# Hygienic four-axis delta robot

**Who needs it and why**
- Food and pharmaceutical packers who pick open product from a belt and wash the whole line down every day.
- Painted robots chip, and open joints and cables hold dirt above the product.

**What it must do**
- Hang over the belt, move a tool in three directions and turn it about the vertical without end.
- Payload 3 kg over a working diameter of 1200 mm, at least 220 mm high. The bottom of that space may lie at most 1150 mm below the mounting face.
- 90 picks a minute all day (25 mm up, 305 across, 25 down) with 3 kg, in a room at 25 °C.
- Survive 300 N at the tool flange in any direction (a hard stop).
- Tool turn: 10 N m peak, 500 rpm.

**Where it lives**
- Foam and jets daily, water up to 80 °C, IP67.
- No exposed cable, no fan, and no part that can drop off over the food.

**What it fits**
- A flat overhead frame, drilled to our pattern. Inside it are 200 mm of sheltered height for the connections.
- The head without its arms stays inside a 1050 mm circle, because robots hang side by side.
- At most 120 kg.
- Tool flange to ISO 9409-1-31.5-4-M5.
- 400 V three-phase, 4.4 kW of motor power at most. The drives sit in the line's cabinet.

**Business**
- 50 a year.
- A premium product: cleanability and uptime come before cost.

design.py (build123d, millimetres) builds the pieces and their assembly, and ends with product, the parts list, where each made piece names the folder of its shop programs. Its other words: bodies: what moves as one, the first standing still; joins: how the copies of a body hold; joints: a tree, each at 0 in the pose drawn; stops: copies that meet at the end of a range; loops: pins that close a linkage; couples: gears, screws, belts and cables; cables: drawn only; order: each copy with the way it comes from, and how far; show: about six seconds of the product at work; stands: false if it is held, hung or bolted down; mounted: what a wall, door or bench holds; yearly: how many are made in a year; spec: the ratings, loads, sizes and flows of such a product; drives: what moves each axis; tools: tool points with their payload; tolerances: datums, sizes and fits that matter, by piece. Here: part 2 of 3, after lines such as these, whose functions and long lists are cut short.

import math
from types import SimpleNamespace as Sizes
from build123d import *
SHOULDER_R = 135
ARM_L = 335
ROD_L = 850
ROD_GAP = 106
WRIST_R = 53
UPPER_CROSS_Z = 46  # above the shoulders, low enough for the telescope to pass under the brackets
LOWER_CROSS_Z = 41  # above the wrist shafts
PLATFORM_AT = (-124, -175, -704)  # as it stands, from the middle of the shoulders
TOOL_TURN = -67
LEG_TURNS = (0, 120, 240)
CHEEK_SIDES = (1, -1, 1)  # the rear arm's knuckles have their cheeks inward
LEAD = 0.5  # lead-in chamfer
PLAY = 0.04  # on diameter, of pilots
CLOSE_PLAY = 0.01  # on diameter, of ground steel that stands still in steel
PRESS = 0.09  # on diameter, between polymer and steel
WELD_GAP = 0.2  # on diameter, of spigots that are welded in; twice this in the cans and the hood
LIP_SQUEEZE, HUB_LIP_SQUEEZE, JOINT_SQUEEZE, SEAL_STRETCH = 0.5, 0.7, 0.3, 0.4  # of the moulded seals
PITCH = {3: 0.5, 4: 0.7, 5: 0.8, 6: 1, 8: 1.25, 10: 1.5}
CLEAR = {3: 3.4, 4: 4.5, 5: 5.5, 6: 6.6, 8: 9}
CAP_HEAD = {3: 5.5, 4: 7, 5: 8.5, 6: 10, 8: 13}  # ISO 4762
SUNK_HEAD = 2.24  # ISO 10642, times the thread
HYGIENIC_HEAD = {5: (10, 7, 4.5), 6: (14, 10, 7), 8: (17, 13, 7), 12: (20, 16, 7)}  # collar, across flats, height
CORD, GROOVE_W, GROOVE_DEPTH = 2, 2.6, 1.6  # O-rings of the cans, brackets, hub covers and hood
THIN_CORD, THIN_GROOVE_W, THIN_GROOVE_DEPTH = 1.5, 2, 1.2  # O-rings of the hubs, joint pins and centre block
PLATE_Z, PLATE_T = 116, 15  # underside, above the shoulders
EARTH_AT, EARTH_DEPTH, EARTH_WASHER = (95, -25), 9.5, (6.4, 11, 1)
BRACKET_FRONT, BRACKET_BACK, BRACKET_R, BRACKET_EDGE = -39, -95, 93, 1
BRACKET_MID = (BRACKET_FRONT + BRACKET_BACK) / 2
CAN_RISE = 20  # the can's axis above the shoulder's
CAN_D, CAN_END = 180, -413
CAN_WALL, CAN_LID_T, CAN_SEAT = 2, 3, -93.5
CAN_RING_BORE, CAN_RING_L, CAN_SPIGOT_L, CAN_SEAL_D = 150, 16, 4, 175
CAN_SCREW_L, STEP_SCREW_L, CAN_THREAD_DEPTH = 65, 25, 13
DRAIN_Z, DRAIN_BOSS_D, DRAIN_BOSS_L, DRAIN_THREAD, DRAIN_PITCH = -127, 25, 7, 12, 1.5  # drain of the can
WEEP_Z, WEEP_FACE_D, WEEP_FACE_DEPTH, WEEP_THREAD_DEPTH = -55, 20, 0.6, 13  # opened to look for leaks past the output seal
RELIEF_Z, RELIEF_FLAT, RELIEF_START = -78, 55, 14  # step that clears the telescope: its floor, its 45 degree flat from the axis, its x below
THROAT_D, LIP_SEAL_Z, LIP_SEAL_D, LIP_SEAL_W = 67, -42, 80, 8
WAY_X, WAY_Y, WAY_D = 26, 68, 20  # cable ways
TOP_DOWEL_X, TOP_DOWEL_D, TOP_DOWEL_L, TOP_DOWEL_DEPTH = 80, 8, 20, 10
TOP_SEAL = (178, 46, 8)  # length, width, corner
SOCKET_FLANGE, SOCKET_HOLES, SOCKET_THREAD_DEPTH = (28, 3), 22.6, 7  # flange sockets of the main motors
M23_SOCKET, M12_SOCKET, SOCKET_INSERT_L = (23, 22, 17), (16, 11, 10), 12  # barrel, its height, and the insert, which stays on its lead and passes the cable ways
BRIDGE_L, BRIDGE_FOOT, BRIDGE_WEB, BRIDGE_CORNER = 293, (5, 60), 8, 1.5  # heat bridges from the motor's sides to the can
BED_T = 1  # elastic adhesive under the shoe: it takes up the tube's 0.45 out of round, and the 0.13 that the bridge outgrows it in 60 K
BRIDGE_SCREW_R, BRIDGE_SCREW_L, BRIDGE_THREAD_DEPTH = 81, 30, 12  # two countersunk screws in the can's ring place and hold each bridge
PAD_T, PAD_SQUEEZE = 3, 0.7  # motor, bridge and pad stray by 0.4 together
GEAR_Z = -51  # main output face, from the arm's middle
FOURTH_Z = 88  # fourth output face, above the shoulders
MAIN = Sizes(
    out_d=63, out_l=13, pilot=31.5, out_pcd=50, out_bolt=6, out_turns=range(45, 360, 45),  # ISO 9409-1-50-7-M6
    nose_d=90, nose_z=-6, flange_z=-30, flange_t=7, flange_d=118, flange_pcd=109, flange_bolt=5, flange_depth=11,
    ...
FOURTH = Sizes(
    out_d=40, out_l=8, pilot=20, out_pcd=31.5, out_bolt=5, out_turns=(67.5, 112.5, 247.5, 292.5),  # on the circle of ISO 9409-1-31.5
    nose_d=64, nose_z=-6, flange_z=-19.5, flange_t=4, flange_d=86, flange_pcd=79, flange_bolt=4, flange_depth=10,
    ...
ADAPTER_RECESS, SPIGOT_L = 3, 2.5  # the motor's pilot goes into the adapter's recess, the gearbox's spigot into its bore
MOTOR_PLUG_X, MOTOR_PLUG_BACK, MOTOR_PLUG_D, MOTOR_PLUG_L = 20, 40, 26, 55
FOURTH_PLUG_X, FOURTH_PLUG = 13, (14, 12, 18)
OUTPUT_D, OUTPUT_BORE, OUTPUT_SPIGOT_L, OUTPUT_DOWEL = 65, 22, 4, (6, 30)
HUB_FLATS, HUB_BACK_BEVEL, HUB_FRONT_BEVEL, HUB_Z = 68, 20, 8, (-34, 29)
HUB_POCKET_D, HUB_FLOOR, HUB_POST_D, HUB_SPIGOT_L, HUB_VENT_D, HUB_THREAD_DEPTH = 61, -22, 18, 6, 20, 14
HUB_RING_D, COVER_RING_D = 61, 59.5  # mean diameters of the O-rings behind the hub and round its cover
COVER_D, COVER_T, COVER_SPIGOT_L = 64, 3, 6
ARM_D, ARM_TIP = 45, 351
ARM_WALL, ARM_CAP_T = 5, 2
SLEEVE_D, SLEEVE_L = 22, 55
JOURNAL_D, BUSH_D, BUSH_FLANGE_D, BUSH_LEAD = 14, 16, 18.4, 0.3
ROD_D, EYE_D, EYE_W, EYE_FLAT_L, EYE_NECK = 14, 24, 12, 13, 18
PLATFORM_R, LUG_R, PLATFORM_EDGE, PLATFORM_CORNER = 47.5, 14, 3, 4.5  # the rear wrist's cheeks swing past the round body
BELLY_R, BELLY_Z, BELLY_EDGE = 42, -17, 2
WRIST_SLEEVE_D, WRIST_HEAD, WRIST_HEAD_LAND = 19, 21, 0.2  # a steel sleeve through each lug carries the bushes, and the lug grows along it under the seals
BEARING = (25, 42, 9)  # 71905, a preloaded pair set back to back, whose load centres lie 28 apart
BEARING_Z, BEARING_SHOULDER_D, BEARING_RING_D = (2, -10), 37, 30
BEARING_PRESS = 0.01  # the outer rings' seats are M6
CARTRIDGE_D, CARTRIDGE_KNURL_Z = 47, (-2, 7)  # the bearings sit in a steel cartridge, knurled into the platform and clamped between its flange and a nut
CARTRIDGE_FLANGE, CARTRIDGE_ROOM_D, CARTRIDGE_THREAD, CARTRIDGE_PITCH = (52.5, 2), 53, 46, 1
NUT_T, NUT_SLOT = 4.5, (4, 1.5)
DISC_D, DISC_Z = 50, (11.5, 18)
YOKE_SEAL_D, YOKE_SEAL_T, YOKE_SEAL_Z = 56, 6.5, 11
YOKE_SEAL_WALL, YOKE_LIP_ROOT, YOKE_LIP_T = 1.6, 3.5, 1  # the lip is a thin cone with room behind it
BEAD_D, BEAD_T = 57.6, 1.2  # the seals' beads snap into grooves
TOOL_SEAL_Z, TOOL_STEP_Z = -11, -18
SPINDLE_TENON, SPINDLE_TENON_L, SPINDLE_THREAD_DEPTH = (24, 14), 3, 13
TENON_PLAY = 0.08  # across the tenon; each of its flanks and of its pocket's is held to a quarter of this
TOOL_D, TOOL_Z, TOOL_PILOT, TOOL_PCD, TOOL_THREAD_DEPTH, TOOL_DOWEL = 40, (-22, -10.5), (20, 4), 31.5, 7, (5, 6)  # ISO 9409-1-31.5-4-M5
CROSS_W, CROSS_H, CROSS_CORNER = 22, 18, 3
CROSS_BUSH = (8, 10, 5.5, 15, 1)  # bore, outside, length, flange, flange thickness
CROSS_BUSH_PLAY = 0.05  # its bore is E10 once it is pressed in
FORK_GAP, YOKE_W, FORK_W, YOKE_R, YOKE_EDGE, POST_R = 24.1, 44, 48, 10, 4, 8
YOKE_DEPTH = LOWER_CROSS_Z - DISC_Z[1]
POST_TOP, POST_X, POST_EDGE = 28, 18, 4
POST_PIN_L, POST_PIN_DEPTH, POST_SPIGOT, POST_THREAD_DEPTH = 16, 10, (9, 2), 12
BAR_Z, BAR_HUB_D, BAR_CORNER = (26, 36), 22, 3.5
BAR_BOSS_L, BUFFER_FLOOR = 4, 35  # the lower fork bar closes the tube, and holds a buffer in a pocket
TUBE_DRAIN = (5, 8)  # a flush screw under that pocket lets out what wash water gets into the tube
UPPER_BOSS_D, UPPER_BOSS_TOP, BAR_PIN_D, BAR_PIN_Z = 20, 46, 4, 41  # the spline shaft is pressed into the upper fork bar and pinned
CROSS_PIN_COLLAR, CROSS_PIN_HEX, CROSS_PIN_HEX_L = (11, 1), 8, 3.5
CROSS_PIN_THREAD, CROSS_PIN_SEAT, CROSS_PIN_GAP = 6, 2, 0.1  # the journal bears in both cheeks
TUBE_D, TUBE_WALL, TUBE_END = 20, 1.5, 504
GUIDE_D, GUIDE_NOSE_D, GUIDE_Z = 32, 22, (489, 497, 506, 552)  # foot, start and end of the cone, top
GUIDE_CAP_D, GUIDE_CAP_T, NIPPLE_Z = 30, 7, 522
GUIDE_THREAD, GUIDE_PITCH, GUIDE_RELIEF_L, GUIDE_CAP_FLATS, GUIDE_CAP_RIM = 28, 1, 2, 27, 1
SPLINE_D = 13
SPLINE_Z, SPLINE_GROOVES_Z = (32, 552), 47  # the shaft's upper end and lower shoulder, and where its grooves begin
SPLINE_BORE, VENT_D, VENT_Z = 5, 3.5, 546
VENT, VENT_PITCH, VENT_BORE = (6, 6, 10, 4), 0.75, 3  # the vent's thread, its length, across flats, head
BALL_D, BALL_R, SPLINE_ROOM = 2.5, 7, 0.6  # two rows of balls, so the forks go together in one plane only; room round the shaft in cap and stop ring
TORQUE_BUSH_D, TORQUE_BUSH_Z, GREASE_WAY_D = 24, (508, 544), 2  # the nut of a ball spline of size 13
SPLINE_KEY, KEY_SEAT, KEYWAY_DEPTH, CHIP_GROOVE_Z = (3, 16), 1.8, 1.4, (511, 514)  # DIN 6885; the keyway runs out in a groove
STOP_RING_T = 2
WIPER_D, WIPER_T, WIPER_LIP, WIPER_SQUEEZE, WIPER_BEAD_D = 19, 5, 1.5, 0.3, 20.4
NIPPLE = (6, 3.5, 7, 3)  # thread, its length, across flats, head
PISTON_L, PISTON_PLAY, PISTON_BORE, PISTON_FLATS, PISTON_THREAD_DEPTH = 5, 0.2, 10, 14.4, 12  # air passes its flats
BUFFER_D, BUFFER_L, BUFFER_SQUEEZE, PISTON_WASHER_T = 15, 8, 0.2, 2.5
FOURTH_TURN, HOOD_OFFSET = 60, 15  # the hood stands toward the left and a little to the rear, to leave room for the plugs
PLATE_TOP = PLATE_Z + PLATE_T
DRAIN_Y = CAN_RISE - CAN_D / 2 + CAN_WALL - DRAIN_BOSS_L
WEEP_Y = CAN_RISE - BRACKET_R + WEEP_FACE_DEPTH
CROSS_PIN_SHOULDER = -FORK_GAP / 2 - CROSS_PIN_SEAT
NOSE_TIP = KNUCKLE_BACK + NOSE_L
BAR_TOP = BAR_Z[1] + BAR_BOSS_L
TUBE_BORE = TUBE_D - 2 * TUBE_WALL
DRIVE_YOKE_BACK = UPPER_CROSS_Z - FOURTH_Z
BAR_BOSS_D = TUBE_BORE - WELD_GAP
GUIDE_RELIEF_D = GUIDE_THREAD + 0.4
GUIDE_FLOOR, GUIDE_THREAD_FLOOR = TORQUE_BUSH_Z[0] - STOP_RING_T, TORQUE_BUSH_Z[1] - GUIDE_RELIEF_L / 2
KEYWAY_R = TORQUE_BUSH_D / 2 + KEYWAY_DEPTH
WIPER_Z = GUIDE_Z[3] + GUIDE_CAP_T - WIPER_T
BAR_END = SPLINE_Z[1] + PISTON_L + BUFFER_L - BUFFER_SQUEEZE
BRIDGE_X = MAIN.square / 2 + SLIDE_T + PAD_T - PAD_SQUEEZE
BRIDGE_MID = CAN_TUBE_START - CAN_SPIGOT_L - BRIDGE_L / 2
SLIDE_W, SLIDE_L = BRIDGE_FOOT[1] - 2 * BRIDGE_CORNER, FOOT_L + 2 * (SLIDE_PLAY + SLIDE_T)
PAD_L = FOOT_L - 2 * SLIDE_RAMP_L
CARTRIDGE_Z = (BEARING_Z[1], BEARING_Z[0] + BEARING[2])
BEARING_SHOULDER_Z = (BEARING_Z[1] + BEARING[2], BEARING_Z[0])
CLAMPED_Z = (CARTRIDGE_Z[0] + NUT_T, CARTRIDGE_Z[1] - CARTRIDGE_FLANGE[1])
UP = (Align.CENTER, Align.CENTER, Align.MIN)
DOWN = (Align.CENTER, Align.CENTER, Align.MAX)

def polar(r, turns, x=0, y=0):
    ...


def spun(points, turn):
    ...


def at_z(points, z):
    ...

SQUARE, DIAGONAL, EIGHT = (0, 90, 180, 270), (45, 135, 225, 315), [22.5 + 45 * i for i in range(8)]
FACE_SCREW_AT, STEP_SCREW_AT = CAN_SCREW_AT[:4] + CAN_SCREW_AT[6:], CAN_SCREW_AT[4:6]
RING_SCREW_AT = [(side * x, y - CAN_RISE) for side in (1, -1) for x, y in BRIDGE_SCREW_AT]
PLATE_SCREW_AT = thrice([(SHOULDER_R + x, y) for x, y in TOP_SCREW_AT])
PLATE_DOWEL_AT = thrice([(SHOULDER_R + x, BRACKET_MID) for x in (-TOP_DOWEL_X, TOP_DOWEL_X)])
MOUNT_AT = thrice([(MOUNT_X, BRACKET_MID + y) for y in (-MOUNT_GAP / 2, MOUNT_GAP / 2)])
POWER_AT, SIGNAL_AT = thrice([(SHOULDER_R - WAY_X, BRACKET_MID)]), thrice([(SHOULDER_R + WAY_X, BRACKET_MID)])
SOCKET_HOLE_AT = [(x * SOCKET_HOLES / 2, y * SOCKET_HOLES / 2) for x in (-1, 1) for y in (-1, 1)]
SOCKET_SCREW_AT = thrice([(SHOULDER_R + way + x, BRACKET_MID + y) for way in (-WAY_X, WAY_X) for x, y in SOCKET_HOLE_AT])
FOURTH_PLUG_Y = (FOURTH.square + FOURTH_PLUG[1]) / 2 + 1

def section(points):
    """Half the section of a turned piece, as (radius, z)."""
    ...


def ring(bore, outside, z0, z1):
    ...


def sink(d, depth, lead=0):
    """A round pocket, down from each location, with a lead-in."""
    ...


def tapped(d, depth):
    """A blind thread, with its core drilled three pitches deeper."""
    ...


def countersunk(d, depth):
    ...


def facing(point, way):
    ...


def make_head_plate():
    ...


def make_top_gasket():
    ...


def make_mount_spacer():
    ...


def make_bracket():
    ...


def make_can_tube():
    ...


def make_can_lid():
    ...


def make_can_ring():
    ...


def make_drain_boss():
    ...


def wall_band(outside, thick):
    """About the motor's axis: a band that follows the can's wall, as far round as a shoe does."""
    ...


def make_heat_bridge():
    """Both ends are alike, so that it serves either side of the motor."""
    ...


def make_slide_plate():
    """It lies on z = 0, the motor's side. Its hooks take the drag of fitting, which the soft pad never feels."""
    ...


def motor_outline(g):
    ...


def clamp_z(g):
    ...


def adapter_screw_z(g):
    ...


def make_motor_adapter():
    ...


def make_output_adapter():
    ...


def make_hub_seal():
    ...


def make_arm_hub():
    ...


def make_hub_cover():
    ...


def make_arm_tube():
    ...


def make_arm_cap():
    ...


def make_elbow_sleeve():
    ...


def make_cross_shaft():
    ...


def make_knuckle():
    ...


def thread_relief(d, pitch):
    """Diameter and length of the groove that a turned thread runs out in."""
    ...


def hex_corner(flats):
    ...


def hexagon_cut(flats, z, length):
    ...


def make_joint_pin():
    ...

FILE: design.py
# ================================================================ platform
def platform_outline():
    """The lugs are still longer than their round noses."""
    with BuildSketch() as sketch:
        Circle(PLATFORM_R)
        with PolarLocations(0, len(LEG_TURNS)):
            Rectangle(WRIST_R + LUG_R + 2 * PLATFORM_EDGE, SLEEVE_L, align=(Align.MIN, Align.CENTER))
        fillet([v for v in sketch.vertices() if math.hypot(v.X, v.Y) < PLATFORM_R + 1], PLATFORM_CORNER)
    return sketch.sketch


def make_platform():
    with BuildPart() as platform:
        extrude(platform_outline(), LUG_R, both=True)
        rims = platform.edges().group_by(Axis.Z)
        fillet([e for e in rims[0] + rims[-1] if math.hypot(e.center().X, e.center().Y) < WRIST_R + LUG_R], PLATFORM_EDGE)
        lugs = [Plane((x, y, 0), (x, y, 0), (-y, x, 0)) for x, y in polar(WRIST_R, LEG_TURNS)]
        with BuildSketch(*lugs):
            Rectangle(2 * LUG_R, 4 * LUG_R, align=(Align.MIN, Align.CENTER))
            Circle(LUG_R, mode=Mode.SUBTRACT)
        extrude(amount=SLEEVE_L / 2 + 1, both=True, mode=Mode.SUBTRACT)
        revolve(section([(0, -LUG_R), (BELLY_R, -LUG_R), (BELLY_R, BELLY_Z, "R", BELLY_EDGE), (0, BELLY_Z)]), Axis.Z)
        for sides, lead in ((lugs, (WRIST_HEAD - WRIST_SLEEVE_D) / 2), ([-lug for lug in lugs], BUSH_LEAD)):
            with Locations(*[Location(side.offset(SLEEVE_L / 2)) for side in sides]):
                sink(WRIST_SLEEVE_D, SLEEVE_L / 2, lead)
        with Locations((0, 0, LUG_R)):
            sink(YOKE_SEAL_D, LUG_R - YOKE_SEAL_Z, LEAD)
            sink(CARTRIDGE_ROOM_D, LUG_R - CLAMPED_Z[1])
        with Locations(facing((0, 0, BELLY_Z), (0, 0, -1))):
            sink(YOKE_SEAL_D, TOOL_SEAL_Z - BELLY_Z, LEAD)
            sink(CARTRIDGE_ROOM_D, CLAMPED_Z[0] - BELLY_Z)
        with Locations((0, 0, CLAMPED_Z[1])):
            sink(CARTRIDGE_D, CLAMPED_Z[1] - CLAMPED_Z[0], LEAD)
        with Locations((0, 0, YOKE_SEAL_Z + BEAD_T), (0, 0, TOOL_SEAL_Z)):  # grooves of the seals' beads
            sink(BEAD_D, BEAD_T)
    return platform.part


def wrist_sleeve_section():
    bore, outside, end = BUSH_D / 2, (WRIST_SLEEVE_D + PRESS) / 2, SLEEVE_L / 2
    head = WRIST_HEAD / 2 - WRIST_HEAD_LAND
    return section([(bore, -end, BUSH_LEAD), (outside, -end, 0.3), (outside, end - WRIST_HEAD / 2 + outside), (head, end - WRIST_HEAD_LAND), (head, end), (bore, end, BUSH_LEAD)])


def make_wrist_sleeve():
    with BuildPart() as sleeve:
        revolve(wrist_sleeve_section(), Axis.Z)
    return sleeve.part


def cartridge_section(stock=0):
    (foot, top), (low, high), flange = CARTRIDGE_Z, BEARING_SHOULDER_Z, CLAMPED_Z[1]
    seat, shoulder, outside, screw = (BEARING[1] - BEARING_PRESS) / 2 - stock, BEARING_SHOULDER_D / 2, (CARTRIDGE_D + PRESS) / 2, CARTRIDGE_THREAD / 2
    neck = CLAMPED_Z[0] + thread_relief(CARTRIDGE_THREAD, CARTRIDGE_PITCH)[1]
    return section([(seat, foot, LEAD + stock), (screw, foot, 0.7), (screw, neck), (outside, neck + 2 * LEAD), (outside, flange), (CARTRIDGE_FLANGE[0] / 2, flange),
                    (CARTRIDGE_FLANGE[0] / 2, top, 0.3), (seat, top, LEAD + stock), (seat, high + stock), (shoulder, high + stock), (shoulder, low - stock), (seat, low - stock)])


def make_bearing_cartridge():
    groove, length = thread_relief(CARTRIDGE_THREAD, CARTRIDGE_PITCH)
    with BuildPart() as cartridge:
        revolve(cartridge_section(), Axis.Z)
        revolve(ring(groove, CARTRIDGE_D, CLAMPED_Z[0], CLAMPED_Z[0] + length), Axis.Z, mode=Mode.SUBTRACT)
    return cartridge.part


def cartridge_nut_section(thread=CARTRIDGE_THREAD):
    outside = CARTRIDGE_FLANGE[0] / 2
    return section([(thread / 2, 0), (outside, 0, 0.3), (outside, NUT_T, 0.3), (thread / 2, NUT_T)])


def make_cartridge_nut():
    with BuildPart() as nut:
        revolve(cartridge_nut_section(), Axis.Z)
        with PolarLocations(CARTRIDGE_THREAD / 2, len(SQUARE)):  # slots for a castle socket
            Box(CARTRIDGE_FLANGE[0] - CARTRIDGE_THREAD + 1, *NUT_SLOT, align=UP, mode=Mode.SUBTRACT)
    return nut.part


def bearing_spacer_section(stock=0):
    """It is ground and lapped to within 0.002 of its own cartridge's shoulder, which keeps the pair's preload; the two are of one steel."""
    return ring(BEARING[0] + 0.1, BEARING_RING_D, BEARING_SHOULDER_Z[0] - stock, BEARING_SHOULDER_Z[1] + stock)


def make_bearing_spacer():
    with BuildPart() as spacer:
        revolve(bearing_spacer_section(), Axis.Z)
    return spacer.part


def yoke_seal_section():
    """Its bead holds it in its bore; only the tip of the lip touches a yoke's disc or the tool flange."""
    lip, outside, top = DISC_D / 2 - LIP_SQUEEZE, (YOKE_SEAL_D + SEAL_STRETCH) / 2, YOKE_SEAL_T
    inside = outside - YOKE_SEAL_WALL
    return section([(inside, 0), (BEAD_D / 2, 0, 0.5), (BEAD_D / 2, BEAD_T), (outside, BEAD_T), (outside, YOKE_LIP_ROOT), (lip + YOKE_LIP_T, top), (lip, top, 0.5),
                    (lip, top - 0.8), (inside, YOKE_LIP_ROOT)])


def make_yoke_seal():
    with BuildPart() as seal:
        revolve(yoke_seal_section(), Axis.Z)
    return seal.part


def yoke_cheeks():
    """Two round-topped cheeks on a disc, about the cross's middle; both are reamed, and one is tapped, for the cross pin."""
    with BuildSketch(Plane.YZ.offset(FORK_GAP / 2), Plane.YZ.offset(-YOKE_W / 2)) as sketch:
        Circle(YOKE_R)
        Rectangle(2 * YOKE_R, YOKE_DEPTH, align=(Align.CENTER, Align.MAX))
    extrude(sketch.sketch, (YOKE_W - FORK_GAP) / 2)
    with BuildSketch(Plane.XY.offset(-YOKE_DEPTH)) as corners:
        Circle(DISC_D)
        RectangleRounded(YOKE_W, 2 * YOKE_R, YOKE_EDGE, mode=Mode.SUBTRACT)
    extrude(corners.sketch, YOKE_DEPTH + YOKE_R, mode=Mode.SUBTRACT)
    with Locations(facing((YOKE_W / 2, 0, 0), (1, 0, 0))):
        sink(CROSS_BUSH[0], YOKE_W / 2 - CROSS_PIN_SHOULDER)
        sink(CROSS_PIN_THREAD, YOKE_W)


def spindle_section(top=-YOKE_DEPTH):
    disc, shoulder, end = (z - LOWER_CROSS_Z for z in (DISC_Z[0], BEARING_Z[0] + BEARING[2], BEARING_Z[1] - SPINDLE_TENON_L))
    return section([(0, top), (DISC_D / 2, top), (DISC_D / 2, disc, 0.8), (BEARING_RING_D / 2, disc), (BEARING_RING_D / 2, shoulder), (BEARING[0] / 2, shoulder),
                    (BEARING[0] / 2, end, LEAD), (0, end)])


def tenon_outline():
    with BuildSketch() as sketch:
        SlotOverall(SPINDLE_TENON[0] - TENON_PLAY, SPINDLE_TENON[1] - TENON_PLAY)
    return sketch.sketch


def make_spindle():
    end = Plane((0, 0, BEARING_Z[1] - SPINDLE_TENON_L - LOWER_CROSS_Z), (1, 0, 0), (0, 0, -1))
    with BuildPart() as spindle:
        revolve(spindle_section(), Axis.Z)
        yoke_cheeks()
        with BuildSketch(end):
            Circle(BEARING[0])
            add(tenon_outline(), mode=Mode.SUBTRACT)
        extrude(amount=-SPINDLE_TENON_L - 0.2, mode=Mode.SUBTRACT)
        chamfer(spindle.edges().group_by(Axis.Z)[0], LEAD)
        with Locations(end):
            tapped(6, SPINDLE_THREAD_DEPTH)
    return spindle.part


def tool_flange_section():
    face, back = TOOL_Z
    return section([(0, face + TOOL_PILOT[1]), (TOOL_PILOT[0] / 2, face + TOOL_PILOT[1]), (TOOL_PILOT[0] / 2, face, LEAD), (TOOL_D / 2, face, LEAD),
                    (TOOL_D / 2, TOOL_STEP_Z), (DISC_D / 2, TOOL_STEP_Z, 0.3), (DISC_D / 2, back, 0.8),
                    (BEARING_RING_D / 2, back), (BEARING_RING_D / 2, BEARING_Z[1]), (0, BEARING_Z[1])])


def make_tool_flange():
    with BuildPart() as flange:
        revolve(tool_flange_section(), Axis.Z)
        with BuildSketch(Plane.XY.offset(BEARING_Z[1])):
            SlotOverall(*SPINDLE_TENON)
        extrude(amount=-SPINDLE_TENON_L - 0.2, mode=Mode.SUBTRACT)
        with Locations(facing((0, 0, TOOL_Z[0] + TOOL_PILOT[1]), (0, 0, -1))):
            countersunk(6, TOOL_Z[1] - TOOL_Z[0])
        with Locations(*[facing(p, (0, 0, -1)) for p in at_z(polar(TOOL_PCD / 2, DIAGONAL), TOOL_Z[0])]):
            tapped(5, TOOL_THREAD_DEPTH)
        with Locations(facing((TOOL_PCD / 2, 0, TOOL_Z[0]), (0, 0, -1))):
            sink(*TOOL_DOWEL)
    return flange.part


# ================================================================ universal joints and telescope
def drive_yoke_section(top=-YOKE_DEPTH):
    spigot, end = (FOURTH.pilot - PLAY) / 2, DRIVE_YOKE_BACK - ADAPTER_RECESS
    return section([(0, top), (DISC_D / 2, top), (DISC_D / 2, DRIVE_YOKE_BACK, 0.8), (spigot, DRIVE_YOKE_BACK), (spigot, end, LEAD), (0, end)])


def make_drive_yoke():
    with BuildPart() as yoke:
        revolve(drive_yoke_section(), Axis.Z)
        yoke_cheeks()
        with Locations(*at_z(polar(FOURTH.out_pcd / 2, FOURTH.out_turns), -YOKE_DEPTH)):
            countersunk(FOURTH.out_bolt, -DRIVE_YOKE_BACK - YOKE_DEPTH)
    return yoke.part


def make_cross():
    with BuildPart() as cross:
        with BuildSketch():
            RectangleRounded(CROSS_W, CROSS_W, CROSS_CORNER)
        extrude(amount=CROSS_H / 2, both=True)
        with Locations(*[facing((x, y, 0), (x, y, 0)) for x, y in polar(CROSS_W / 2, SQUARE)]):
            sink(CROSS_BUSH[1], CROSS_W / 2, LEAD)
    return cross.part


def cross_pin_section(stock=0):
    journal, head, tip, seat = (CROSS_BUSH[0] - CLOSE_PLAY) / 2 + stock, hex_corner(CROSS_PIN_HEX), 0.2 - YOKE_W / 2, YOKE_W / 2 + CROSS_PIN_GAP
    collar = seat + CROSS_PIN_COLLAR[1]
    return section([(0, tip), (CROSS_PIN_THREAD / 2, tip, 0.7), (CROSS_PIN_THREAD / 2, CROSS_PIN_SHOULDER), (journal, CROSS_PIN_SHOULDER, 0.3 + stock),
                    (journal, seat), (CROSS_PIN_COLLAR[0] / 2, seat), (CROSS_PIN_COLLAR[0] / 2, collar), (head, collar),
                    (head, collar + CROSS_PIN_HEX_L, 0.8), (0, collar + CROSS_PIN_HEX_L)])


def make_cross_pin():
    groove, length = thread_relief(CROSS_PIN_THREAD, PITCH[CROSS_PIN_THREAD])
    with BuildPart() as pin:
        revolve(cross_pin_section(), Axis.Z)
        revolve(ring(groove, CROSS_BUSH[0], CROSS_PIN_SHOULDER - length, CROSS_PIN_SHOULDER), Axis.Z, mode=Mode.SUBTRACT)
        hexagon_cut(CROSS_PIN_HEX, YOKE_W / 2 + CROSS_PIN_GAP + CROSS_PIN_COLLAR[1], CROSS_PIN_HEX_L)
    return pin.part


def post_outline():
    with BuildSketch() as sketch:
        Circle(POST_R)
        Rectangle(2 * POST_R, POST_TOP, align=(Align.CENTER, Align.MIN))
    return sketch.sketch


def make_fork_post():
    with BuildPart() as post:
        extrude(Plane.YZ.offset(FORK_GAP / 2) * post_outline(), (FORK_W - FORK_GAP) / 2)
        fillet([e for e in post.edges().group_by(Axis.X)[-1] if e.center().Z < POST_TOP - 1], POST_EDGE)
        with Locations(facing((FORK_GAP / 2, 0, 0), (-1, 0, 0))):  # blind, so that the pin can't walk out
            sink(CROSS_BUSH[0], POST_PIN_DEPTH, LEAD)
        with Locations((POST_X, 0, POST_TOP)):  # the spigot carries the drive into the bar
            Cylinder((POST_SPIGOT[0] - PLAY) / 2, POST_SPIGOT[1], align=UP)
        with Locations((POST_X, 0, POST_TOP + POST_SPIGOT[1])):
            tapped(5, POST_THREAD_DEPTH)
    return post.part


def bar_outline():
    with BuildSketch() as sketch:
        RectangleRounded(FORK_W, 2 * POST_R, POST_EDGE)
        Circle(BAR_HUB_D / 2)
        fillet([v for v in sketch.vertices() if math.hypot(v.X, v.Y) < BAR_HUB_D / 2 + 1], BAR_CORNER)
    return sketch.sketch


def fork_bar_body(boss_d, top):
    """What the two fork bars share: the bar with a boss, and the seats of the posts."""
    extrude(Pos(0, 0, BAR_Z[0]) * bar_outline(), BAR_Z[1] - BAR_Z[0])
    with Locations((0, 0, BAR_Z[1])):
        Cylinder(boss_d / 2, top - BAR_Z[1], align=UP)
    with Locations(*[(side * (FORK_GAP + FORK_W) / 2, 0, POST_TOP) for side in (-1, 1)]):  # rebates that keep the posts from twisting
        Box(FORK_W, FORK_W, POST_TOP, align=DOWN, mode=Mode.SUBTRACT)
    with Locations(*[facing((side * POST_X, 0, POST_TOP), (0, 0, -1)) for side in (-1, 1)]):
        sink(POST_SPIGOT[0], POST_SPIGOT[1] + 0.2, 0.3)
        sink(CLEAR[5], BAR_Z[1] - POST_TOP)


def make_fork_bar():
    with BuildPart() as bar:
        fork_bar_body(BAR_BOSS_D, BAR_TOP)
        with Locations((0, 0, BAR_TOP)):
            sink(BUFFER_D - BUFFER_SQUEEZE, BAR_TOP - BUFFER_FLOOR, LEAD)
        with Locations(facing((0, 0, BAR_Z[0]), (0, 0, -1))):
            sink(TUBE_DRAIN[0], BUFFER_FLOOR - BAR_Z[0], (SUNK_HEAD - 1) * TUBE_DRAIN[0] / 2)
    return bar.part


def bar_pin_hole():
    with Locations(facing((0, UPPER_BOSS_D / 2, BAR_PIN_Z), (0, 1, 0))):
        sink(BAR_PIN_D, UPPER_BOSS_D)


def make_upper_fork_bar():
    with BuildPart() as bar:
        fork_bar_body(UPPER_BOSS_D, UPPER_BOSS_TOP)
        with Locations((0, 0, UPPER_BOSS_TOP)):
            sink(SPLINE_D, UPPER_BOSS_TOP - SPLINE_Z[0], LEAD)
        with Locations(facing((0, 0, BAR_Z[0]), (0, 0, -1))):
            sink(VENT[0], SPLINE_Z[0] - BAR_Z[0])
        bar_pin_hole()
    return bar.part


def make_telescope_tube():
    with BuildPart() as tube:
        revolve(ring(TUBE_BORE, TUBE_D, BAR_Z[1], TUBE_END), Axis.Z)
    return tube.part


def guide_sleeve_section(thread=GUIDE_THREAD, stock=0):
    foot, neck, shoulder, top = GUIDE_Z
    socket, seat, throat = (TUBE_D + WELD_GAP) / 2, TORQUE_BUSH_D / 2 - stock, TUBE_BORE / 2 - stock
    return section([(socket, foot), (GUIDE_NOSE_D / 2, foot), (GUIDE_NOSE_D / 2, neck), (GUIDE_D / 2, shoulder), (GUIDE_D / 2, top, 0.8), (thread / 2, top),
                    (thread / 2, GUIDE_THREAD_FLOOR), (seat, GUIDE_THREAD_FLOOR, LEAD + stock), (seat, GUIDE_FLOOR), (throat, GUIDE_FLOOR), (throat, TUBE_END),
                    (socket, TUBE_END)])


def make_guide_sleeve():
    with BuildPart() as sleeve:
        revolve(guide_sleeve_section(), Axis.Z)
        revolve(ring(TORQUE_BUSH_D, GUIDE_RELIEF_D, GUIDE_THREAD_FLOOR, GUIDE_THREAD_FLOOR + GUIDE_RELIEF_L), Axis.Z, mode=Mode.SUBTRACT)
        revolve(ring(TUBE_BORE, 2 * KEYWAY_R + LEAD, *CHIP_GROOVE_Z), Axis.Z, mode=Mode.SUBTRACT)
        with Locations((0, 0, CHIP_GROOVE_Z[1])):  # the keyway lies in the plane of the lower fork
            Box(KEYWAY_R, SPLINE_KEY[0], GUIDE_THREAD_FLOOR - CHIP_GROOVE_Z[1], align=(Align.MIN, Align.CENTER, Align.MIN), mode=Mode.SUBTRACT)
        with Locations(facing((-GUIDE_D / 2, 0, NIPPLE_Z), (-1, 0, 0))):
            sink(NIPPLE[0], GUIDE_D / 2)
    return sleeve.part


def stop_ring_section():
    return ring(SPLINE_D + SPLINE_ROOM, TORQUE_BUSH_D - WELD_GAP, 0, STOP_RING_T)


def make_stop_ring():
    with BuildPart() as stop:
        revolve(stop_ring_section(), Axis.Z)
    return stop.part


def ball_rows(more=0):
    """The two grooves of the spline shaft, or what runs in them."""
    with BuildSketch() as sketch:
        with Locations((0, BALL_R), (0, -BALL_R)):
            Circle(BALL_D / 2 + more)
    return sketch.sketch


def wiper_section():
    """The upper lip stands proud of the cap and sheds water; the lower one keeps the grease in."""
    r, outside, bead, top = SPLINE_D / 2, (WIPER_D + SEAL_STRETCH) / 2, WIPER_BEAD_D / 2, WIPER_T + WIPER_LIP
    lip, middle = r - WIPER_SQUEEZE, (SPLINE_D + WIPER_D) / 4
    return section([(lip, 0.3), (r + 0.5, 0.3), (middle, 2), (middle + 0.5, 0), (bead, 0, 0.4), (bead, BEAD_T), (outside, BEAD_T), (outside, WIPER_T), (middle, WIPER_T),
                    (r + 0.5, top), (lip, top), (lip, top - 0.3), (r + WIPER_SQUEEZE, top / 2), (lip, 0.6)])


def make_wiper():
    rows = ball_rows(WIPER_SQUEEZE)
    with BuildPart() as wiper:
        revolve(wiper_section(), Axis.Z)
        with BuildSketch(Plane.XY.offset(0.3)):  # ribs that wipe the grooves
            add(rows)
            Circle(SPLINE_D / 2 + 0.4, mode=Mode.INTERSECT)
        extrude(amount=WIPER_T + WIPER_LIP - 0.3)
    return wiper.part


def guide_cap_section():
    low, seat, top, bore = TORQUE_BUSH_Z[1], GUIDE_Z[3], GUIDE_Z[3] + GUIDE_CAP_T, (SPLINE_D + SPLINE_ROOM) / 2
    return section([(bore, low), (GUIDE_THREAD / 2, low, 0.7), (GUIDE_THREAD / 2, seat), (GUIDE_CAP_D / 2, seat), (GUIDE_CAP_D / 2, top, 2), (WIPER_D / 2, top, 0.3),
                    (WIPER_D / 2, WIPER_Z), (bore, WIPER_Z)])


def make_guide_cap():
    groove, length = thread_relief(GUIDE_THREAD, GUIDE_PITCH)
    with BuildPart() as cap:
        revolve(guide_cap_section(), Axis.Z)
        revolve(ring(groove, GUIDE_D, GUIDE_Z[3] - length, GUIDE_Z[3]), Axis.Z, mode=Mode.SUBTRACT)
        revolve(ring(SPLINE_D, WIPER_BEAD_D, WIPER_Z, WIPER_Z + BEAD_T), Axis.Z, mode=Mode.SUBTRACT)
        with Locations(*[(side * (GUIDE_CAP_FLATS + GUIDE_D) / 2, 0, GUIDE_Z[3] + GUIDE_CAP_RIM) for side in (-1, 1)]):
            Box(GUIDE_D, GUIDE_D, GUIDE_CAP_T, align=UP, mode=Mode.SUBTRACT)
    return cap.part


def piston_section():
    outside = (TUBE_BORE - PISTON_PLAY) / 2
    return section([(PISTON_BORE / 2, 0), (outside, 0, 0.3), (outside, PISTON_L, LEAD), (PISTON_BORE / 2, PISTON_L)])


def make_piston():
    """It guides the shaft's end. At the stop ring it slides back against its buffer."""
    with BuildPart() as piston:
        revolve(piston_section(), Axis.Z)
        Box(PISTON_FLATS, TUBE_D, PISTON_L, align=UP, mode=Mode.INTERSECT)
    return piston.part


def make_buffer():
    with BuildPart() as buffer:
        revolve(ring(PISTON_BORE, BUFFER_D, 0, BUFFER_L), Axis.Z)
    return buffer.part


def piston_washer_section():
    return ring(CLEAR[5], BUFFER_D, 0, PISTON_WASHER_T)


def make_piston_washer():
    with BuildPart() as washer:
        revolve(piston_washer_section(), Axis.Z)
    return washer.part

def make_telescope_bar():
    (start, shoulder), r, neck = SPLINE_Z, SPLINE_D / 2, (PISTON_BORE - PLAY) / 2
    with BuildPart() as bar:
        revolve(section([(0, start), (r, start, 0.7), (r, shoulder, 0.3), (neck, shoulder), (neck, BAR_END, 0.3), (0, BAR_END)]), Axis.Z)
        extrude(Pos(0, 0, SPLINE_GROOVES_Z) * ball_rows(), shoulder - SPLINE_GROOVES_Z, mode=Mode.SUBTRACT)
        bar_pin_hole()
        with Locations((0, 0, BAR_END)):
            sink(5, PISTON_THREAD_DEPTH)
        with Locations(facing((0, 0, start), (0, 0, -1))):
            sink(SPLINE_BORE, VENT_Z + VENT_D - start)
        with Locations(facing((0, 0, VENT_Z), (1, 0, 0))):
            Cylinder(VENT_D / 2, 2 * SPLINE_D, mode=Mode.SUBTRACT)
    return bar.part


def make_spline_key():
    width, length = SPLINE_KEY
    with BuildPart() as key:
        with BuildSketch(Plane((TORQUE_BUSH_D / 2 - KEY_SEAT, 0, sum(TORQUE_BUSH_Z) / 2), (0, 0, 1), (1, 0, 0))):
            SlotOverall(length, width)
        extrude(amount=width)
    return key.part


def make_torque_bush():
    (low, high), bore, outside, key = TORQUE_BUSH_Z, (SPLINE_D + CLOSE_PLAY) / 2, (TORQUE_BUSH_D - CLOSE_PLAY) / 2, make_spline_key()
    with BuildPart() as nut:
        revolve(section([(bore, low), (outside, low, LEAD), (outside, high, LEAD), (bore, high)]), Axis.Z)
        extrude(Pos(0, 0, low) * ball_rows(), high - low)
        add(key, mode=Mode.SUBTRACT)
        with Locations(facing((-outside, 0, NIPPLE_Z), (-1, 0, 0))):
            sink(GREASE_WAY_D, outside)
    return nut.part


MESH = 0.2


def carrier(g, stage):
    """The plate and the planets of one stage."""
    ratio, front, back = g.stages[stage]
    sun = g.ring_d / (ratio - 1)
    with Locations((0, 0, front)):
        Cylinder(g.ring_d / 2 - 2, 3, align=UP)
    with Locations((0, 0, front)), PolarLocations((g.ring_d + sun) / 4, g.planets[stage]):
        Cylinder((g.ring_d - sun) / 4 - MESH, front - back, align=DOWN)


def gear_case(g):
    races, teeth_end, tail, flange_back = -g.out_l - 2 * g.bearing_w - 1, g.stages[-1][2] - 1, g.back_z - SPIGOT_L, g.flange_z - g.flange_t
    mouth, nose, spigot, hub = g.out_d / 2 + MESH, (g.nose_d - PLAY) / 2, (g.adapter_bore - PLAY) / 2, g.hub_d / 2 + 0.5
    with BuildPart() as case:
        revolve(section([(mouth, g.nose_z), (nose, g.nose_z, LEAD), (nose, g.flange_z), (g.flange_d / 2, g.flange_z), (g.flange_d / 2, flange_back),
                         (g.body_d / 2, flange_back), (g.body_d / 2, g.back_z, 1),
                         (spigot, g.back_z), (spigot, tail, LEAD), (hub, tail), (hub, g.back_z + 2), (g.sun_bearing[0] / 2, g.back_z + 2),
                         (g.sun_bearing[0] / 2, teeth_end),
                         (g.ring_d / 2, teeth_end), (g.ring_d / 2, races), (g.bearing_d / 2, races), (g.bearing_d / 2, -g.out_l), (mouth, -g.out_l)]), Axis.Z)
        with Locations(*at_z(polar(g.flange_pcd / 2, EIGHT), g.flange_z)):
            sink(CLEAR[g.flange_bolt], g.flange_t)
        with Locations(*[facing(p, (0, 0, -1)) for p in at_z(polar(g.back_pcd / 2, SQUARE), g.back_z)]):
            sink(g.back_bolt, 10)
    return case.part


def gear_output(g):
    with BuildPart() as output:
        Cylinder(g.out_d / 2, g.out_l - MESH, align=DOWN)
        Cylinder((g.journal_d - PLAY) / 2, -g.stages[0][1], align=DOWN)
        carrier(g, 0)
        sink(g.pilot, 5, LEAD)
        with Locations(*polar(g.out_pcd / 2, g.out_turns)):
            sink(g.out_bolt, g.out_l - 1)
        with Locations((g.out_pcd / 2, 0)):
            sink(g.out_bolt, g.out_l / 2 + 0.5)
    return output.part


def make_gear_carrier():
    """The input stage's planets, and the output stage's sun."""
    ratio, front, _ = MAIN.stages[0]
    with BuildPart() as middle:
        carrier(MAIN, 1)
        with Locations((0, 0, MAIN.stages[1][1])):
            Cylinder(MAIN.ring_d / (ratio - 1) / 2, front - MAIN.stages[1][1] - MESH, align=UP)
    return middle.part


def gear_input(g):
    ratio, front, back = g.stages[-1]
    hub_end = clamp_z(g) - g.hub_l / 2
    with BuildPart() as sun:
        with Locations((0, 0, hub_end)):
            Cylinder(g.ring_d / (ratio - 1) / 2, front - MESH - hub_end, align=UP)
            Cylinder((g.sun_d - PLAY) / 2, back - 1 - hub_end, align=UP)
            Cylinder(g.hub_d / 2, g.hub_l, align=UP)
            Cylinder(g.shaft[0] / 2, g.motor_z + g.shaft[1] + LEAD - hub_end, align=UP, mode=Mode.SUBTRACT)
            Box(g.hub_d, 1.5, g.hub_l, align=(Align.MIN, Align.CENTER, Align.MIN), mode=Mode.SUBTRACT)  # slit of the clamping hub
        with Locations(facing((g.clamp_x, g.hub_d / 2, clamp_z(g)), (0, 1, 0))):
            sink(CAP_HEAD[g.clamp_bolt] + 0.5, g.hub_d / 2 - g.clamp_bolt)
            sink(CLEAR[g.clamp_bolt], g.hub_d / 2)
            sink(g.clamp_bolt, g.hub_d)
    return sun.part


def plain_ring(bore, outside, width):
    with BuildPart() as part:
        revolve(ring(bore, outside, 0, width), Axis.Z)
    return part.part


# ================================================================ bought: servo motors (z from the flange face)
def motor_rear_bearing_z(g):
    return g.stator[3] - 2 - g.motor_bearing[2]


def servo_case(g):
    _, race, width = g.motor_bearing
    room, rear, pilot = g.stator[0] / 2, motor_rear_bearing_z(g), (g.motor_pilot - PLAY) / 2
    with BuildPart() as case:
        extrude(motor_outline(g), -g.motor_l)
        with BuildSketch(Plane.XY.offset(-g.motor_flange)):  # room for the screws and their key
            with PolarLocations(g.motor_pcd / 2 + g.motor_bolt, len(DIAGONAL), DIAGONAL[0]):
                RectangleRounded(CAP_HEAD[g.motor_bolt] + 2 * g.motor_bolt + 1, CAP_HEAD[g.motor_bolt] + 3, CAP_HEAD[g.motor_bolt] / 2)
        extrude(amount=-g.motor_l, mode=Mode.SUBTRACT)
        Cylinder(pilot, SPIGOT_L, align=UP)
        revolve(section([(0, ADAPTER_RECESS), (g.shaft[0] / 2 + 1, ADAPTER_RECESS), (g.shaft[0] / 2 + 1, -2), (race / 2, -2), (race / 2, -2 - width),
                         (room, -2 - width), (room, rear + width),
                         (race / 2, rear + width), (race / 2, rear), (room, rear), (room, 2 - g.motor_l), (0, 2 - g.motor_l)]), Axis.Z, mode=Mode.SUBTRACT)
        with Locations(*polar(g.motor_pcd / 2, DIAGONAL)):
            sink(CLEAR[g.motor_bolt], g.motor_flange)
        for side in (-1, 1):  # sockets for power and feedback
            if g is MAIN:
                with Locations((side * MOTOR_PLUG_X, g.square / 2 - 1, MOTOR_PLUG_BACK - g.motor_l)):
                    Box(MOTOR_PLUG_D, WAY_Y - g.square / 2 + MOTOR_PLUG_D / 2 + 1, MOTOR_PLUG_D, align=(Align.CENTER, Align.MIN, Align.MAX))
                with Locations((side * MOTOR_PLUG_X, WAY_Y, MOTOR_PLUG_BACK - g.motor_l)):
                    Cylinder(23 / 2, 12, align=UP)
            else:
                with Locations((side * FOURTH_PLUG_X, g.square / 2 - 1, -g.motor_flange)):
                    Box(FOURTH_PLUG[0], FOURTH_PLUG[1] + 2, 8, align=(Align.CENTER, Align.MIN, Align.MAX))
                with Locations((side * FOURTH_PLUG_X, FOURTH_PLUG_Y, -g.motor_flange)):
                    Cylinder(4, 14, align=DOWN)
    return case.part


def servo_rotor(g):
    _, bore, front, back = g.stator
    tail = g.brake[1] if g.brake else motor_rear_bearing_z(g)
    with BuildPart() as rotor:
        Cylinder(g.shaft[0] / 2, g.shaft[1], align=UP)
        Cylinder((g.motor_bearing[0] - PLAY) / 2, -tail, align=DOWN)
        with Locations((0, 0, front)):  # magnets
            Cylinder(bore / 2 - 0.6, front - back, align=DOWN)
        Cylinder(4, g.motor_l - 6, align=DOWN)  # into the encoder
    return rotor.part


def servo_encoder(g):
    with BuildPart() as encoder:
        Cylinder(g.encoder[0] / 2, g.encoder[1], align=UP)
        with Locations((0, 0, g.encoder[1])):
            sink(8 + PLAY, g.encoder[1] - 3)
    return encoder.part


def make_motor_plug():
    with BuildPart() as plug:
        revolve(section([(23 / 2, 0), (MOTOR_PLUG_D / 2, 0), (MOTOR_PLUG_D / 2, 22, 1), (11, 22), (11, MOTOR_PLUG_L - 10), (7, MOTOR_PLUG_L), (0, MOTOR_PLUG_L),
                         (0, 12), (23 / 2, 12)]), Axis.Z)
    return plug.part


def make_fourth_plug():
    with BuildPart() as plug:
        Cylinder(FOURTH_PLUG[1] / 2, FOURTH_PLUG[2], align=UP)
        Cylinder(4, 6, align=UP, mode=Mode.SUBTRACT)
    return plug.part


def keyed_barrel(d, high, floor):
    Cylinder(d / 2, high, align=UP)
    with Locations((0, 0, high)):
        sink(d - 4, high - floor)
    with Locations((d / 2 - 2, 0, floor)):
        Box(2, 2, high - floor - 1, align=UP)


def panel_socket(thread, tail, flats, barrel, high):
    with BuildPart() as socket:
        Cylinder(thread / 2, tail, align=DOWN)
        with BuildSketch():
            RegularPolygon(flats / 2, 6, major_radius=False)
        extrude(amount=4)
        keyed_barrel(barrel, high, 4)
    return socket.part


def flange_socket(barrel, high, insert):
    side, thick = SOCKET_FLANGE
    with BuildPart() as socket:
        with BuildSketch():
            RectangleRounded(side, side, (side - SOCKET_HOLES) / 2)
            with Locations(*SOCKET_HOLE_AT):
                Circle(CLEAR[3] / 2, mode=Mode.SUBTRACT)
        extrude(amount=thick)
        Cylinder(insert / 2, SOCKET_INSERT_L, align=DOWN)
        keyed_barrel(barrel, high, thick)
    return socket.part


def make_gap_pad():
    with BuildPart() as pad:
        Box(PAD_T, SLIDE_W, PAD_L, align=(Align.MAX, Align.CENTER, Align.CENTER))
    return pad.part


def make_bridge_bed():
    with BuildPart() as bed:
        extrude(wall_band(CAN_D / 2 - CAN_WALL, BED_T), BRIDGE_L / 2, both=True)
    return bed.part


# ================================================================ bought: screws, pins, seals and bearings
def shank(d, length):
    revolve(section([(0, 0), (d / 2, 0), (d / 2, -length, min(0.6, 0.12 * d)), (0, -length)]), Axis.Z)


def hexagon_socket(flats, top, depth):
    with BuildSketch(Plane.XY.offset(top)) as sketch:
        RegularPolygon(flats / 2, 6, major_radius=False)
    extrude(sketch.sketch, -depth, mode=Mode.SUBTRACT)


KEY = {3: 2.5, 4: 3, 5: 4, 6: 5, 8: 6}


def cap_screw(d, length):
    with BuildPart() as screw:
        shank(d, length)
        revolve(section([(0, 0), (CAP_HEAD[d] / 2, 0), (CAP_HEAD[d] / 2, d, d / 10), (0, d)]), Axis.Z)
        hexagon_socket(KEY[d], d, 0.55 * d)
    return screw.part


def sunk_screw(d, length):
    with BuildPart() as screw:
        shank(d, length)
        Cone(d / 2, SUNK_HEAD * d / 2, (SUNK_HEAD - 1) * d / 2, align=DOWN)
        hexagon_socket(KEY[d - 1], 0, 0.44 * d)
    return screw.part


def button_screw(d, length):
    with BuildPart() as screw:
        shank(d, length)
        with BuildSketch(Plane.XZ):
            with BuildLine():
                Polyline((0.38 * d, 0.55 * d), (0, 0.55 * d), (0, 0), (0.95 * d, 0), (0.95 * d, 0.08 * d))
                ThreePointArc((0.95 * d, 0.08 * d), (0.7 * d, 0.37 * d), (0.38 * d, 0.55 * d))
            make_face()
        revolve(axis=Axis.Z)
        hexagon_socket(KEY[d - 1], 0.55 * d, 0.33 * d)
    return screw.part


def make_grease_nipple():
    d, length, flats, high = NIPPLE
    with BuildPart() as nipple:
        with BuildSketch():
            RegularPolygon(flats / 2, 6, major_radius=False)
        extrude(amount=high)
        shank(d, length)
        with Locations((0, 0, high)):
            sink(1.5, high + length, 1.5)
    return nipple.part


def make_telescope_vent():
    d, length, flats, high = VENT
    with BuildPart() as vent:
        with BuildSketch():
            RegularPolygon(flats / 2, 6, major_radius=False)
        extrude(amount=high)
        shank(d, length)
        with Locations(facing((0, 0, -length), (0, 0, -1))):
            sink(VENT_BORE, length + high / 2)
    return vent.part


def hygienic_screw(d, length):
    """Polished, with a sealing collar under a domed hexagon."""
    collar, flats, high = HYGIENIC_HEAD[d]
    with BuildPart() as screw:
        with BuildSketch():
            RegularPolygon(flats / 2, 6, major_radius=False)
        extrude(amount=high)
        revolve(section([(0, 0), (flats * 0.6, 0), (flats * 0.6, high, "R", 0.4 * high), (0, high)]), Axis.Z, mode=Mode.INTERSECT)
        revolve(section([(0, 0), (collar / 2, 0), (collar / 2, 0.15 * high), (0.45 * flats, 0.4 * high), (0, 0.4 * high)]), Axis.Z)
        shank(d, length)
    return screw.part


def screw_plug(g):
    d, _, collar, length = g.plug
    with BuildPart() as plug:
        shank(d, length)
        Cylinder(collar / 2, 3, align=UP)
        hexagon_socket(d / 2, 3, d / 2)
    return plug.part


def dowel(d, length):
    with BuildPart() as pin:
        revolve(section([(0, 0), (d / 2, 0, d / 10), (d / 2, length, d / 10), (0, length)]), Axis.Z)
    return pin.part


def o_ring(mean_d, cord):
    with BuildPart() as seal:
        Torus(mean_d / 2, cord / 2)
    return seal.part


def make_bracket_seal():
    with BuildPart() as seal:
        with BuildSketch(mode=Mode.PRIVATE) as groove:
            RectangleRounded(*TOP_SEAL)
        with BuildSketch(Plane.XZ):
            with Locations((TOP_SEAL[0] / 2, 0)):
                Circle(CORD / 2)
        sweep(path=groove.wire())
    return seal.part


def lip_seal(shaft, outside, width):
    r, h = shaft / 2, (outside - shaft) / 2
    shape = [(0.3, 0), (1, 0), (1, 1), (0.72, 1), (0.72, 0.28), (0.4, 0.28), (0.4, 0.9), (0.2, 0.9), (0, 0.72), (0.2, 0.28)]
    with BuildPart() as seal:
        revolve(section([(r + a * h, b * width) for a, b in shape]), Axis.Z)
    return seal.part


def make_cross_bush():
    bore, (outside, length, flange, thick) = CROSS_BUSH[0] + CROSS_BUSH_PLAY, CROSS_BUSH[1:]
    with BuildPart() as bush:
        revolve(section([(bore / 2, thick - length), (outside / 2, thick - length, LEAD), (outside / 2, 0), (flange / 2, 0), (flange / 2, thick),
                         (bore / 2, thick, 0.3)]), Axis.Z)
    return bush.part


def make_earth_terminal():
    with BuildPart() as terminal:
        Cylinder(6, 1, align=UP)
        with Locations((0, 0, 1)):
            Box(14, 6, 1, align=(Align.MIN, Align.CENTER, Align.MAX))
            sink(6.4, 1)
        with Locations(facing((11, 0, 3), (1, 0, 0))):
            Cylinder(3, 10, align=UP)
    return terminal.part


# ================================================================ where everything stands
Z = Vector(0, 0, 1)
MIDDLE = -Z * (PLATFORM_AT[2] + TOOL_Z[0])  # of the shoulders; the robot hangs, with its tool flange at z = 0
FLIP = Rot(0, 180, 0)


def frame(origin, x, z):
    return Location(Plane(origin, x, z))


def shoulder_angle(turn, platform):
    """From level, downward positive, for a platform at that place."""
    (out, side), = spun([platform[:2]], -turn)
    out, drop = out + WRIST_R - SHOULDER_R, -platform[2]
    span = math.hypot(out, drop)
    return math.degrees(math.atan2(drop, out) - math.acos((ARM_L**2 + span**2 + side**2 - ROD_L**2) / (2 * ARM_L * span)))


def leg_at(turn, cheek_side):
    out, along = (Vector(*p) for p in polar(1, (turn, turn + 90)))
    angle = shoulder_angle(turn, PLATFORM_AT)
    arm = out * math.cos(math.radians(angle)) - Z * math.sin(math.radians(angle))
    shoulder = MIDDLE + out * SHOULDER_R
    elbow, wrist = shoulder + arm * ARM_L, MIDDLE + Vector(PLATFORM_AT) + out * WRIST_R
    rod = (wrist - elbow).normalized()
    cheek = rod.cross(along).normalized() * cheek_side
    return Sizes(turn=turn, angle=angle, out=out, along=along, way=arm, rod=rod, cheek=cheek, shoulder=shoulder, elbow=elbow, wrist=wrist,
                 drive=frame(shoulder, -out, along), arm=frame(shoulder, arm, along), tube=frame(shoulder, along, arm))


LEGS = [leg_at(turn, side) for turn, side in zip(LEG_TURNS, CHEEK_SIDES)]
SHAFTS = [Sizes(leg=leg, at=at, down=down) for leg in LEGS for at, down in ((leg.elbow, 1), (leg.wrist, -1))]
JOINTS = [Sizes(leg=s.leg, shaft=s.at, out=s.leg.along * side, at=s.at + s.leg.along * side * ROD_GAP / 2, rod=s.leg.rod * s.down) for s in SHAFTS for side in (-1, 1)]
KNUCKLES = [frame(j.at, j.out, j.leg.cheek) for j in JOINTS]
BUSH_SEATS = [facing(j.shaft + j.out * SLEEVE_L / 2, j.out) for j in JOINTS] + [k * Pos(0, 0, EYE_W / 2) for k in KNUCKLES]
DRIVES = [leg.drive for leg in LEGS]
CANS = [drive * Pos(0, CAN_RISE) for drive in DRIVES]
BRIDGES = [drive * Pos(0, 0, BRIDGE_MID) * side for drive in DRIVES for side in (Pos(), FLIP)]
GEARS = [drive * Pos(0, 0, GEAR_Z) for drive in DRIVES]
MOTORS = [gear * Pos(0, 0, MAIN.motor_z) for gear in GEARS]
ARMS = [leg.arm for leg in LEGS]
PLATE = Pos(MIDDLE + Z * PLATE_Z)
BLOCK = Pos(MIDDLE) * Rot(0, 0, FOURTH_TURN)
HOOD = BLOCK * Pos(0, HOOD_OFFSET, PLATE_TOP)
GEAR_4 = BLOCK * Pos(0, 0, FOURTH_Z) * FLIP
MOTOR_4 = GEAR_4 * Pos(0, 0, FOURTH.motor_z)
PLATFORM = Pos(MIDDLE + Vector(PLATFORM_AT))
UPPER_CROSS, LOWER_CROSS = MIDDLE + Z * UPPER_CROSS_Z, PLATFORM.position + Z * LOWER_CROSS_Z
SHAFT_L, SHAFT_WAY = (UPPER_CROSS - LOWER_CROSS).length, (UPPER_CROSS - LOWER_CROSS).normalized()
PIN_WAY = Vector(*polar(1, [TOOL_TURN])[0])
POST_WAY = SHAFT_WAY.cross(PIN_WAY).normalized()
YOKES = DRIVE_YOKE, SPINDLE = frame(UPPER_CROSS, PIN_WAY, -Z), frame(LOWER_CROSS, PIN_WAY, Z)
CROSSES = [frame(at, PIN_WAY, PIN_WAY.cross(POST_WAY)) for at in (UPPER_CROSS, LOWER_CROSS)]
FORKS = UPPER_FORK, LOWER_FORK = frame(UPPER_CROSS, POST_WAY, -SHAFT_WAY), frame(LOWER_CROSS, POST_WAY, SHAFT_WAY)
POSTS = [fork * Rot(0, 0, turn) for fork in FORKS for turn in (0, 180)]
TOOL = PLATFORM * Rot(0, 0, TOOL_TURN)


def placed(part, frames, *spots):
    """A copy at each spot of each frame."""
    return [f * spot * part for f in frames for spot in spots or [Pos()]]


def on(points, z, way=1):
    return [facing(p, (0, 0, way)) for p in at_z(points, z)]


def flange_screws(g):
    return on(polar(g.flange_pcd / 2, EIGHT), g.flange_z - g.flange_t, -1)


def adapter_screws(g):
    return on(polar(g.back_pcd / 2, SQUARE), adapter_screw_z(g), -1)


def motor_screws(g):
    return on(polar(g.motor_pcd / 2, DIAGONAL), -g.motor_flange, -1)


def in_access_hole(g, y):
    return facing((g.clamp_x, y, clamp_z(g)), (0, 1, 0))


def output_bearings(g):
    return Pos(0, 0, -g.out_l - g.bearing_w), Pos(0, 0, -g.out_l - 2 * g.bearing_w - 1)


def motor_bearings(g):
    return Pos(0, 0, -2 - g.motor_bearing[2]), Pos(0, 0, motor_rear_bearing_z(g))


if __name__ == "__main__":
    assembly = Compound(children=[
        PLATE * make_head_plate(),  # Head plate-1
        PLATE * Pos(0, 0, PLATE_T) * make_top_gasket(),  # Top gasket-1
        *placed(make_mount_spacer(), [PLATE], *on(MOUNT_AT, PLATE_T)),  # Mount spacer
        *placed(hygienic_screw(8, 30), [PLATE], *on(PLATE_SCREW_AT, PLATE_T)),  # Bracket screw
        *placed(dowel(TOP_DOWEL_D, TOP_DOWEL_L), [PLATE], *on(PLATE_DOWEL_AT, -TOP_DOWEL_DEPTH)),  # Bracket dowel
        *placed(flange_socket(*M23_SOCKET), [PLATE * Rot(0, 0, turn) for turn in LEG_TURNS], Pos(*POWER_AT[0], PLATE_T)),  # Power socket
        *placed(flange_socket(*M12_SOCKET), [PLATE * Rot(0, 0, turn) for turn in LEG_TURNS], Pos(*SIGNAL_AT[0], PLATE_T)),  # Feedback socket
        *placed(cap_screw(3, 8), [PLATE], *on(SOCKET_SCREW_AT, PLATE_T + SOCKET_FLANGE[1])),  # Socket screw
        PLATE * Pos(*EARTH_AT, PLATE_T) * Rot(0, 0, 150) * make_earth_terminal(),  # Earth terminal-1
        PLATE * Pos(*EARTH_AT, PLATE_T + 1) * plain_ring(*EARTH_WASHER),  # Earth washer-1
        PLATE * Pos(*EARTH_AT, PLATE_T + 1 + EARTH_WASHER[2]) * cap_screw(6, 10),  # Earth screw-1
        *placed(make_bracket(), DRIVES),  # Bracket
        *placed(make_bracket_seal(), DRIVES, frame((0, PLATE_Z - GROOVE_DEPTH / 2, BRACKET_MID), (1, 0, 0), (0, 1, 0))),  # Bracket seal
        *placed(hygienic_screw(8, 10), DRIVES, facing((0, WEEP_Y, WEEP_Z), (0, -1, 0))),  # Weep plug
        *placed(lip_seal(OUTPUT_D, LIP_SEAL_D, LIP_SEAL_W), DRIVES, Pos(0, 0, LIP_SEAL_Z) * FLIP),  # Output seal
        *placed(make_can_tube(), CANS),  # Can tube
        *placed(make_can_lid(), CANS, Pos(0, 0, CAN_END)),  # Can lid
        *placed(make_can_ring(), CANS, Pos(0, 0, CAN_SEAT)),  # Can ring
        *placed(make_drain_boss(), DRIVES, facing((0, DRAIN_Y, DRAIN_Z), (0, -1, 0))),  # Drain boss
        *placed(hygienic_screw(DRAIN_THREAD, DRAIN_BOSS_L), DRIVES, facing((0, DRAIN_Y, DRAIN_Z), (0, -1, 0))),  # Drain plug
        *placed(make_heat_bridge(), BRIDGES),  # Heat bridge
        *placed(make_gap_pad(), BRIDGES, Pos(BRIDGE_X, 0)),  # Gap pad
        *placed(make_slide_plate(), BRIDGES, frame((MAIN.square / 2, 0, 0), (0, 0, 1), (1, 0, 0))),  # Slide plate
        *placed(make_bridge_bed(), BRIDGES),  # Bridge bed
        *placed(sunk_screw(4, BRIDGE_SCREW_L), CANS, *on(RING_SCREW_AT, CAN_SEAT)),  # Bridge screw
        *placed(o_ring(CAN_SEAL_D, CORD), CANS, Pos(0, 0, CAN_SEAT + GROOVE_DEPTH / 2)),  # Can seal
        *placed(hygienic_screw(6, CAN_SCREW_L), CANS, *on(FACE_SCREW_AT, BRACKET_FRONT)),  # Can screw
        *placed(hygienic_screw(6, STEP_SCREW_L), CANS, *on(STEP_SCREW_AT, RELIEF_Z)),  # Short can screw
        *placed(gear_case(MAIN), GEARS),  # Gearbox case
        *placed(plain_ring(MAIN.journal_d, MAIN.bearing_d, MAIN.bearing_w), GEARS, *output_bearings(MAIN)),  # Gearbox output bearing
        *placed(plain_ring(MAIN.sun_d, *MAIN.sun_bearing), GEARS, Pos(0, 0, MAIN.back_z + 2)),  # Gearbox input bearing
        *placed(gear_output(MAIN), ARMS, Pos(0, 0, GEAR_Z)),  # Gearbox output
        *placed(make_gear_carrier(), GEARS),  # Gearbox carrier
        *placed(gear_input(MAIN), GEARS),  # Gearbox input
        *placed(cap_screw(MAIN.flange_bolt, 16), GEARS, *flange_screws(MAIN)),  # Gearbox screw
        *placed(cap_screw(MAIN.clamp_bolt, MAIN.clamp_l), GEARS, in_access_hole(MAIN, MAIN.clamp_bolt)),  # Clamp screw
        *placed(make_motor_adapter(), GEARS),  # Motor adapter
        *placed(cap_screw(MAIN.back_bolt, 30), GEARS, *adapter_screws(MAIN)),  # Adapter screw
        *placed(screw_plug(MAIN), GEARS, in_access_hole(MAIN, MAIN.square / 2)),  # Access plug
        *placed(servo_case(MAIN), MOTORS),  # Servo case
        *placed(plain_ring(MAIN.stator[1], MAIN.stator[0], MAIN.stator[2] - MAIN.stator[3]), MOTORS, Pos(0, 0, MAIN.stator[3])),  # Servo stator
        *placed(plain_ring(*MAIN.motor_bearing), MOTORS, *motor_bearings(MAIN)),  # Servo bearing
        *placed(plain_ring(MAIN.motor_bearing[0] + 1, MAIN.stator[0], MAIN.brake[0] - MAIN.brake[1]), MOTORS, Pos(0, 0, MAIN.brake[1])),  # Servo brake
        *placed(servo_encoder(MAIN), MOTORS, Pos(0, 0, 2 - MAIN.motor_l)),  # Servo encoder
        *placed(servo_rotor(MAIN), MOTORS),  # Servo rotor
        *placed(cap_screw(MAIN.motor_bolt, 20), MOTORS, *motor_screws(MAIN)),  # Motor screw
        *placed(make_motor_plug(), MOTORS, *on([(MOTOR_PLUG_X, WAY_Y), (-MOTOR_PLUG_X, WAY_Y)], MOTOR_PLUG_BACK - MAIN.motor_l)),  # Motor plug
        *placed(make_output_adapter(), ARMS),  # Output adapter
        *placed(dowel(*OUTPUT_DOWEL), ARMS, Pos(MAIN.out_pcd / 2, 0, GEAR_Z - MAIN.out_l / 2)),  # Output dowel
        *placed(make_hub_seal(), ARMS, Pos(0, 0, BRACKET_FRONT)),  # Hub seal
        *placed(make_arm_hub(), ARMS),  # Arm hub
        *placed(o_ring(HUB_RING_D, THIN_CORD), ARMS, Pos(0, 0, HUB_Z[0] + THIN_GROOVE_DEPTH / 2)),  # Hub O-ring
        *placed(cap_screw(MAIN.out_bolt, 40), ARMS, *on(polar(MAIN.out_pcd / 2, MAIN.out_turns), HUB_FLOOR)),  # Hub screw
        *placed(make_hub_cover(), ARMS, Pos(0, 0, HUB_Z[1])),  # Hub cover
        *placed(o_ring(COVER_RING_D, CORD), ARMS, Pos(0, 0, HUB_Z[1] - COVER_SPIGOT_L / 2)),  # Cover O-ring
        *placed(hygienic_screw(8, 20), ARMS, Pos(0, 0, HUB_Z[1] + COVER_T)),  # Cover screw
        *placed(make_arm_tube(), [leg.tube for leg in LEGS]),  # Arm tube
        *placed(make_arm_cap(), [leg.tube for leg in LEGS], Pos(0, 0, ARM_TIP - ARM_CAP_T)),  # Arm cap
        *placed(make_elbow_sleeve(), ARMS, Pos(ARM_L, 0)),  # Elbow sleeve
        *placed(make_cross_shaft(), [frame(s.at, s.leg.cheek, s.leg.along) for s in SHAFTS]),  # Cross shaft
        *placed(make_knuckle(), KNUCKLES),  # Knuckle
        *placed(hygienic_screw(5, 16), KNUCKLES, facing((NOSE_TIP, 0, 0), (1, 0, 0))),  # Knuckle screw
        *placed(make_joint_pin(), KNUCKLES),  # Joint pin
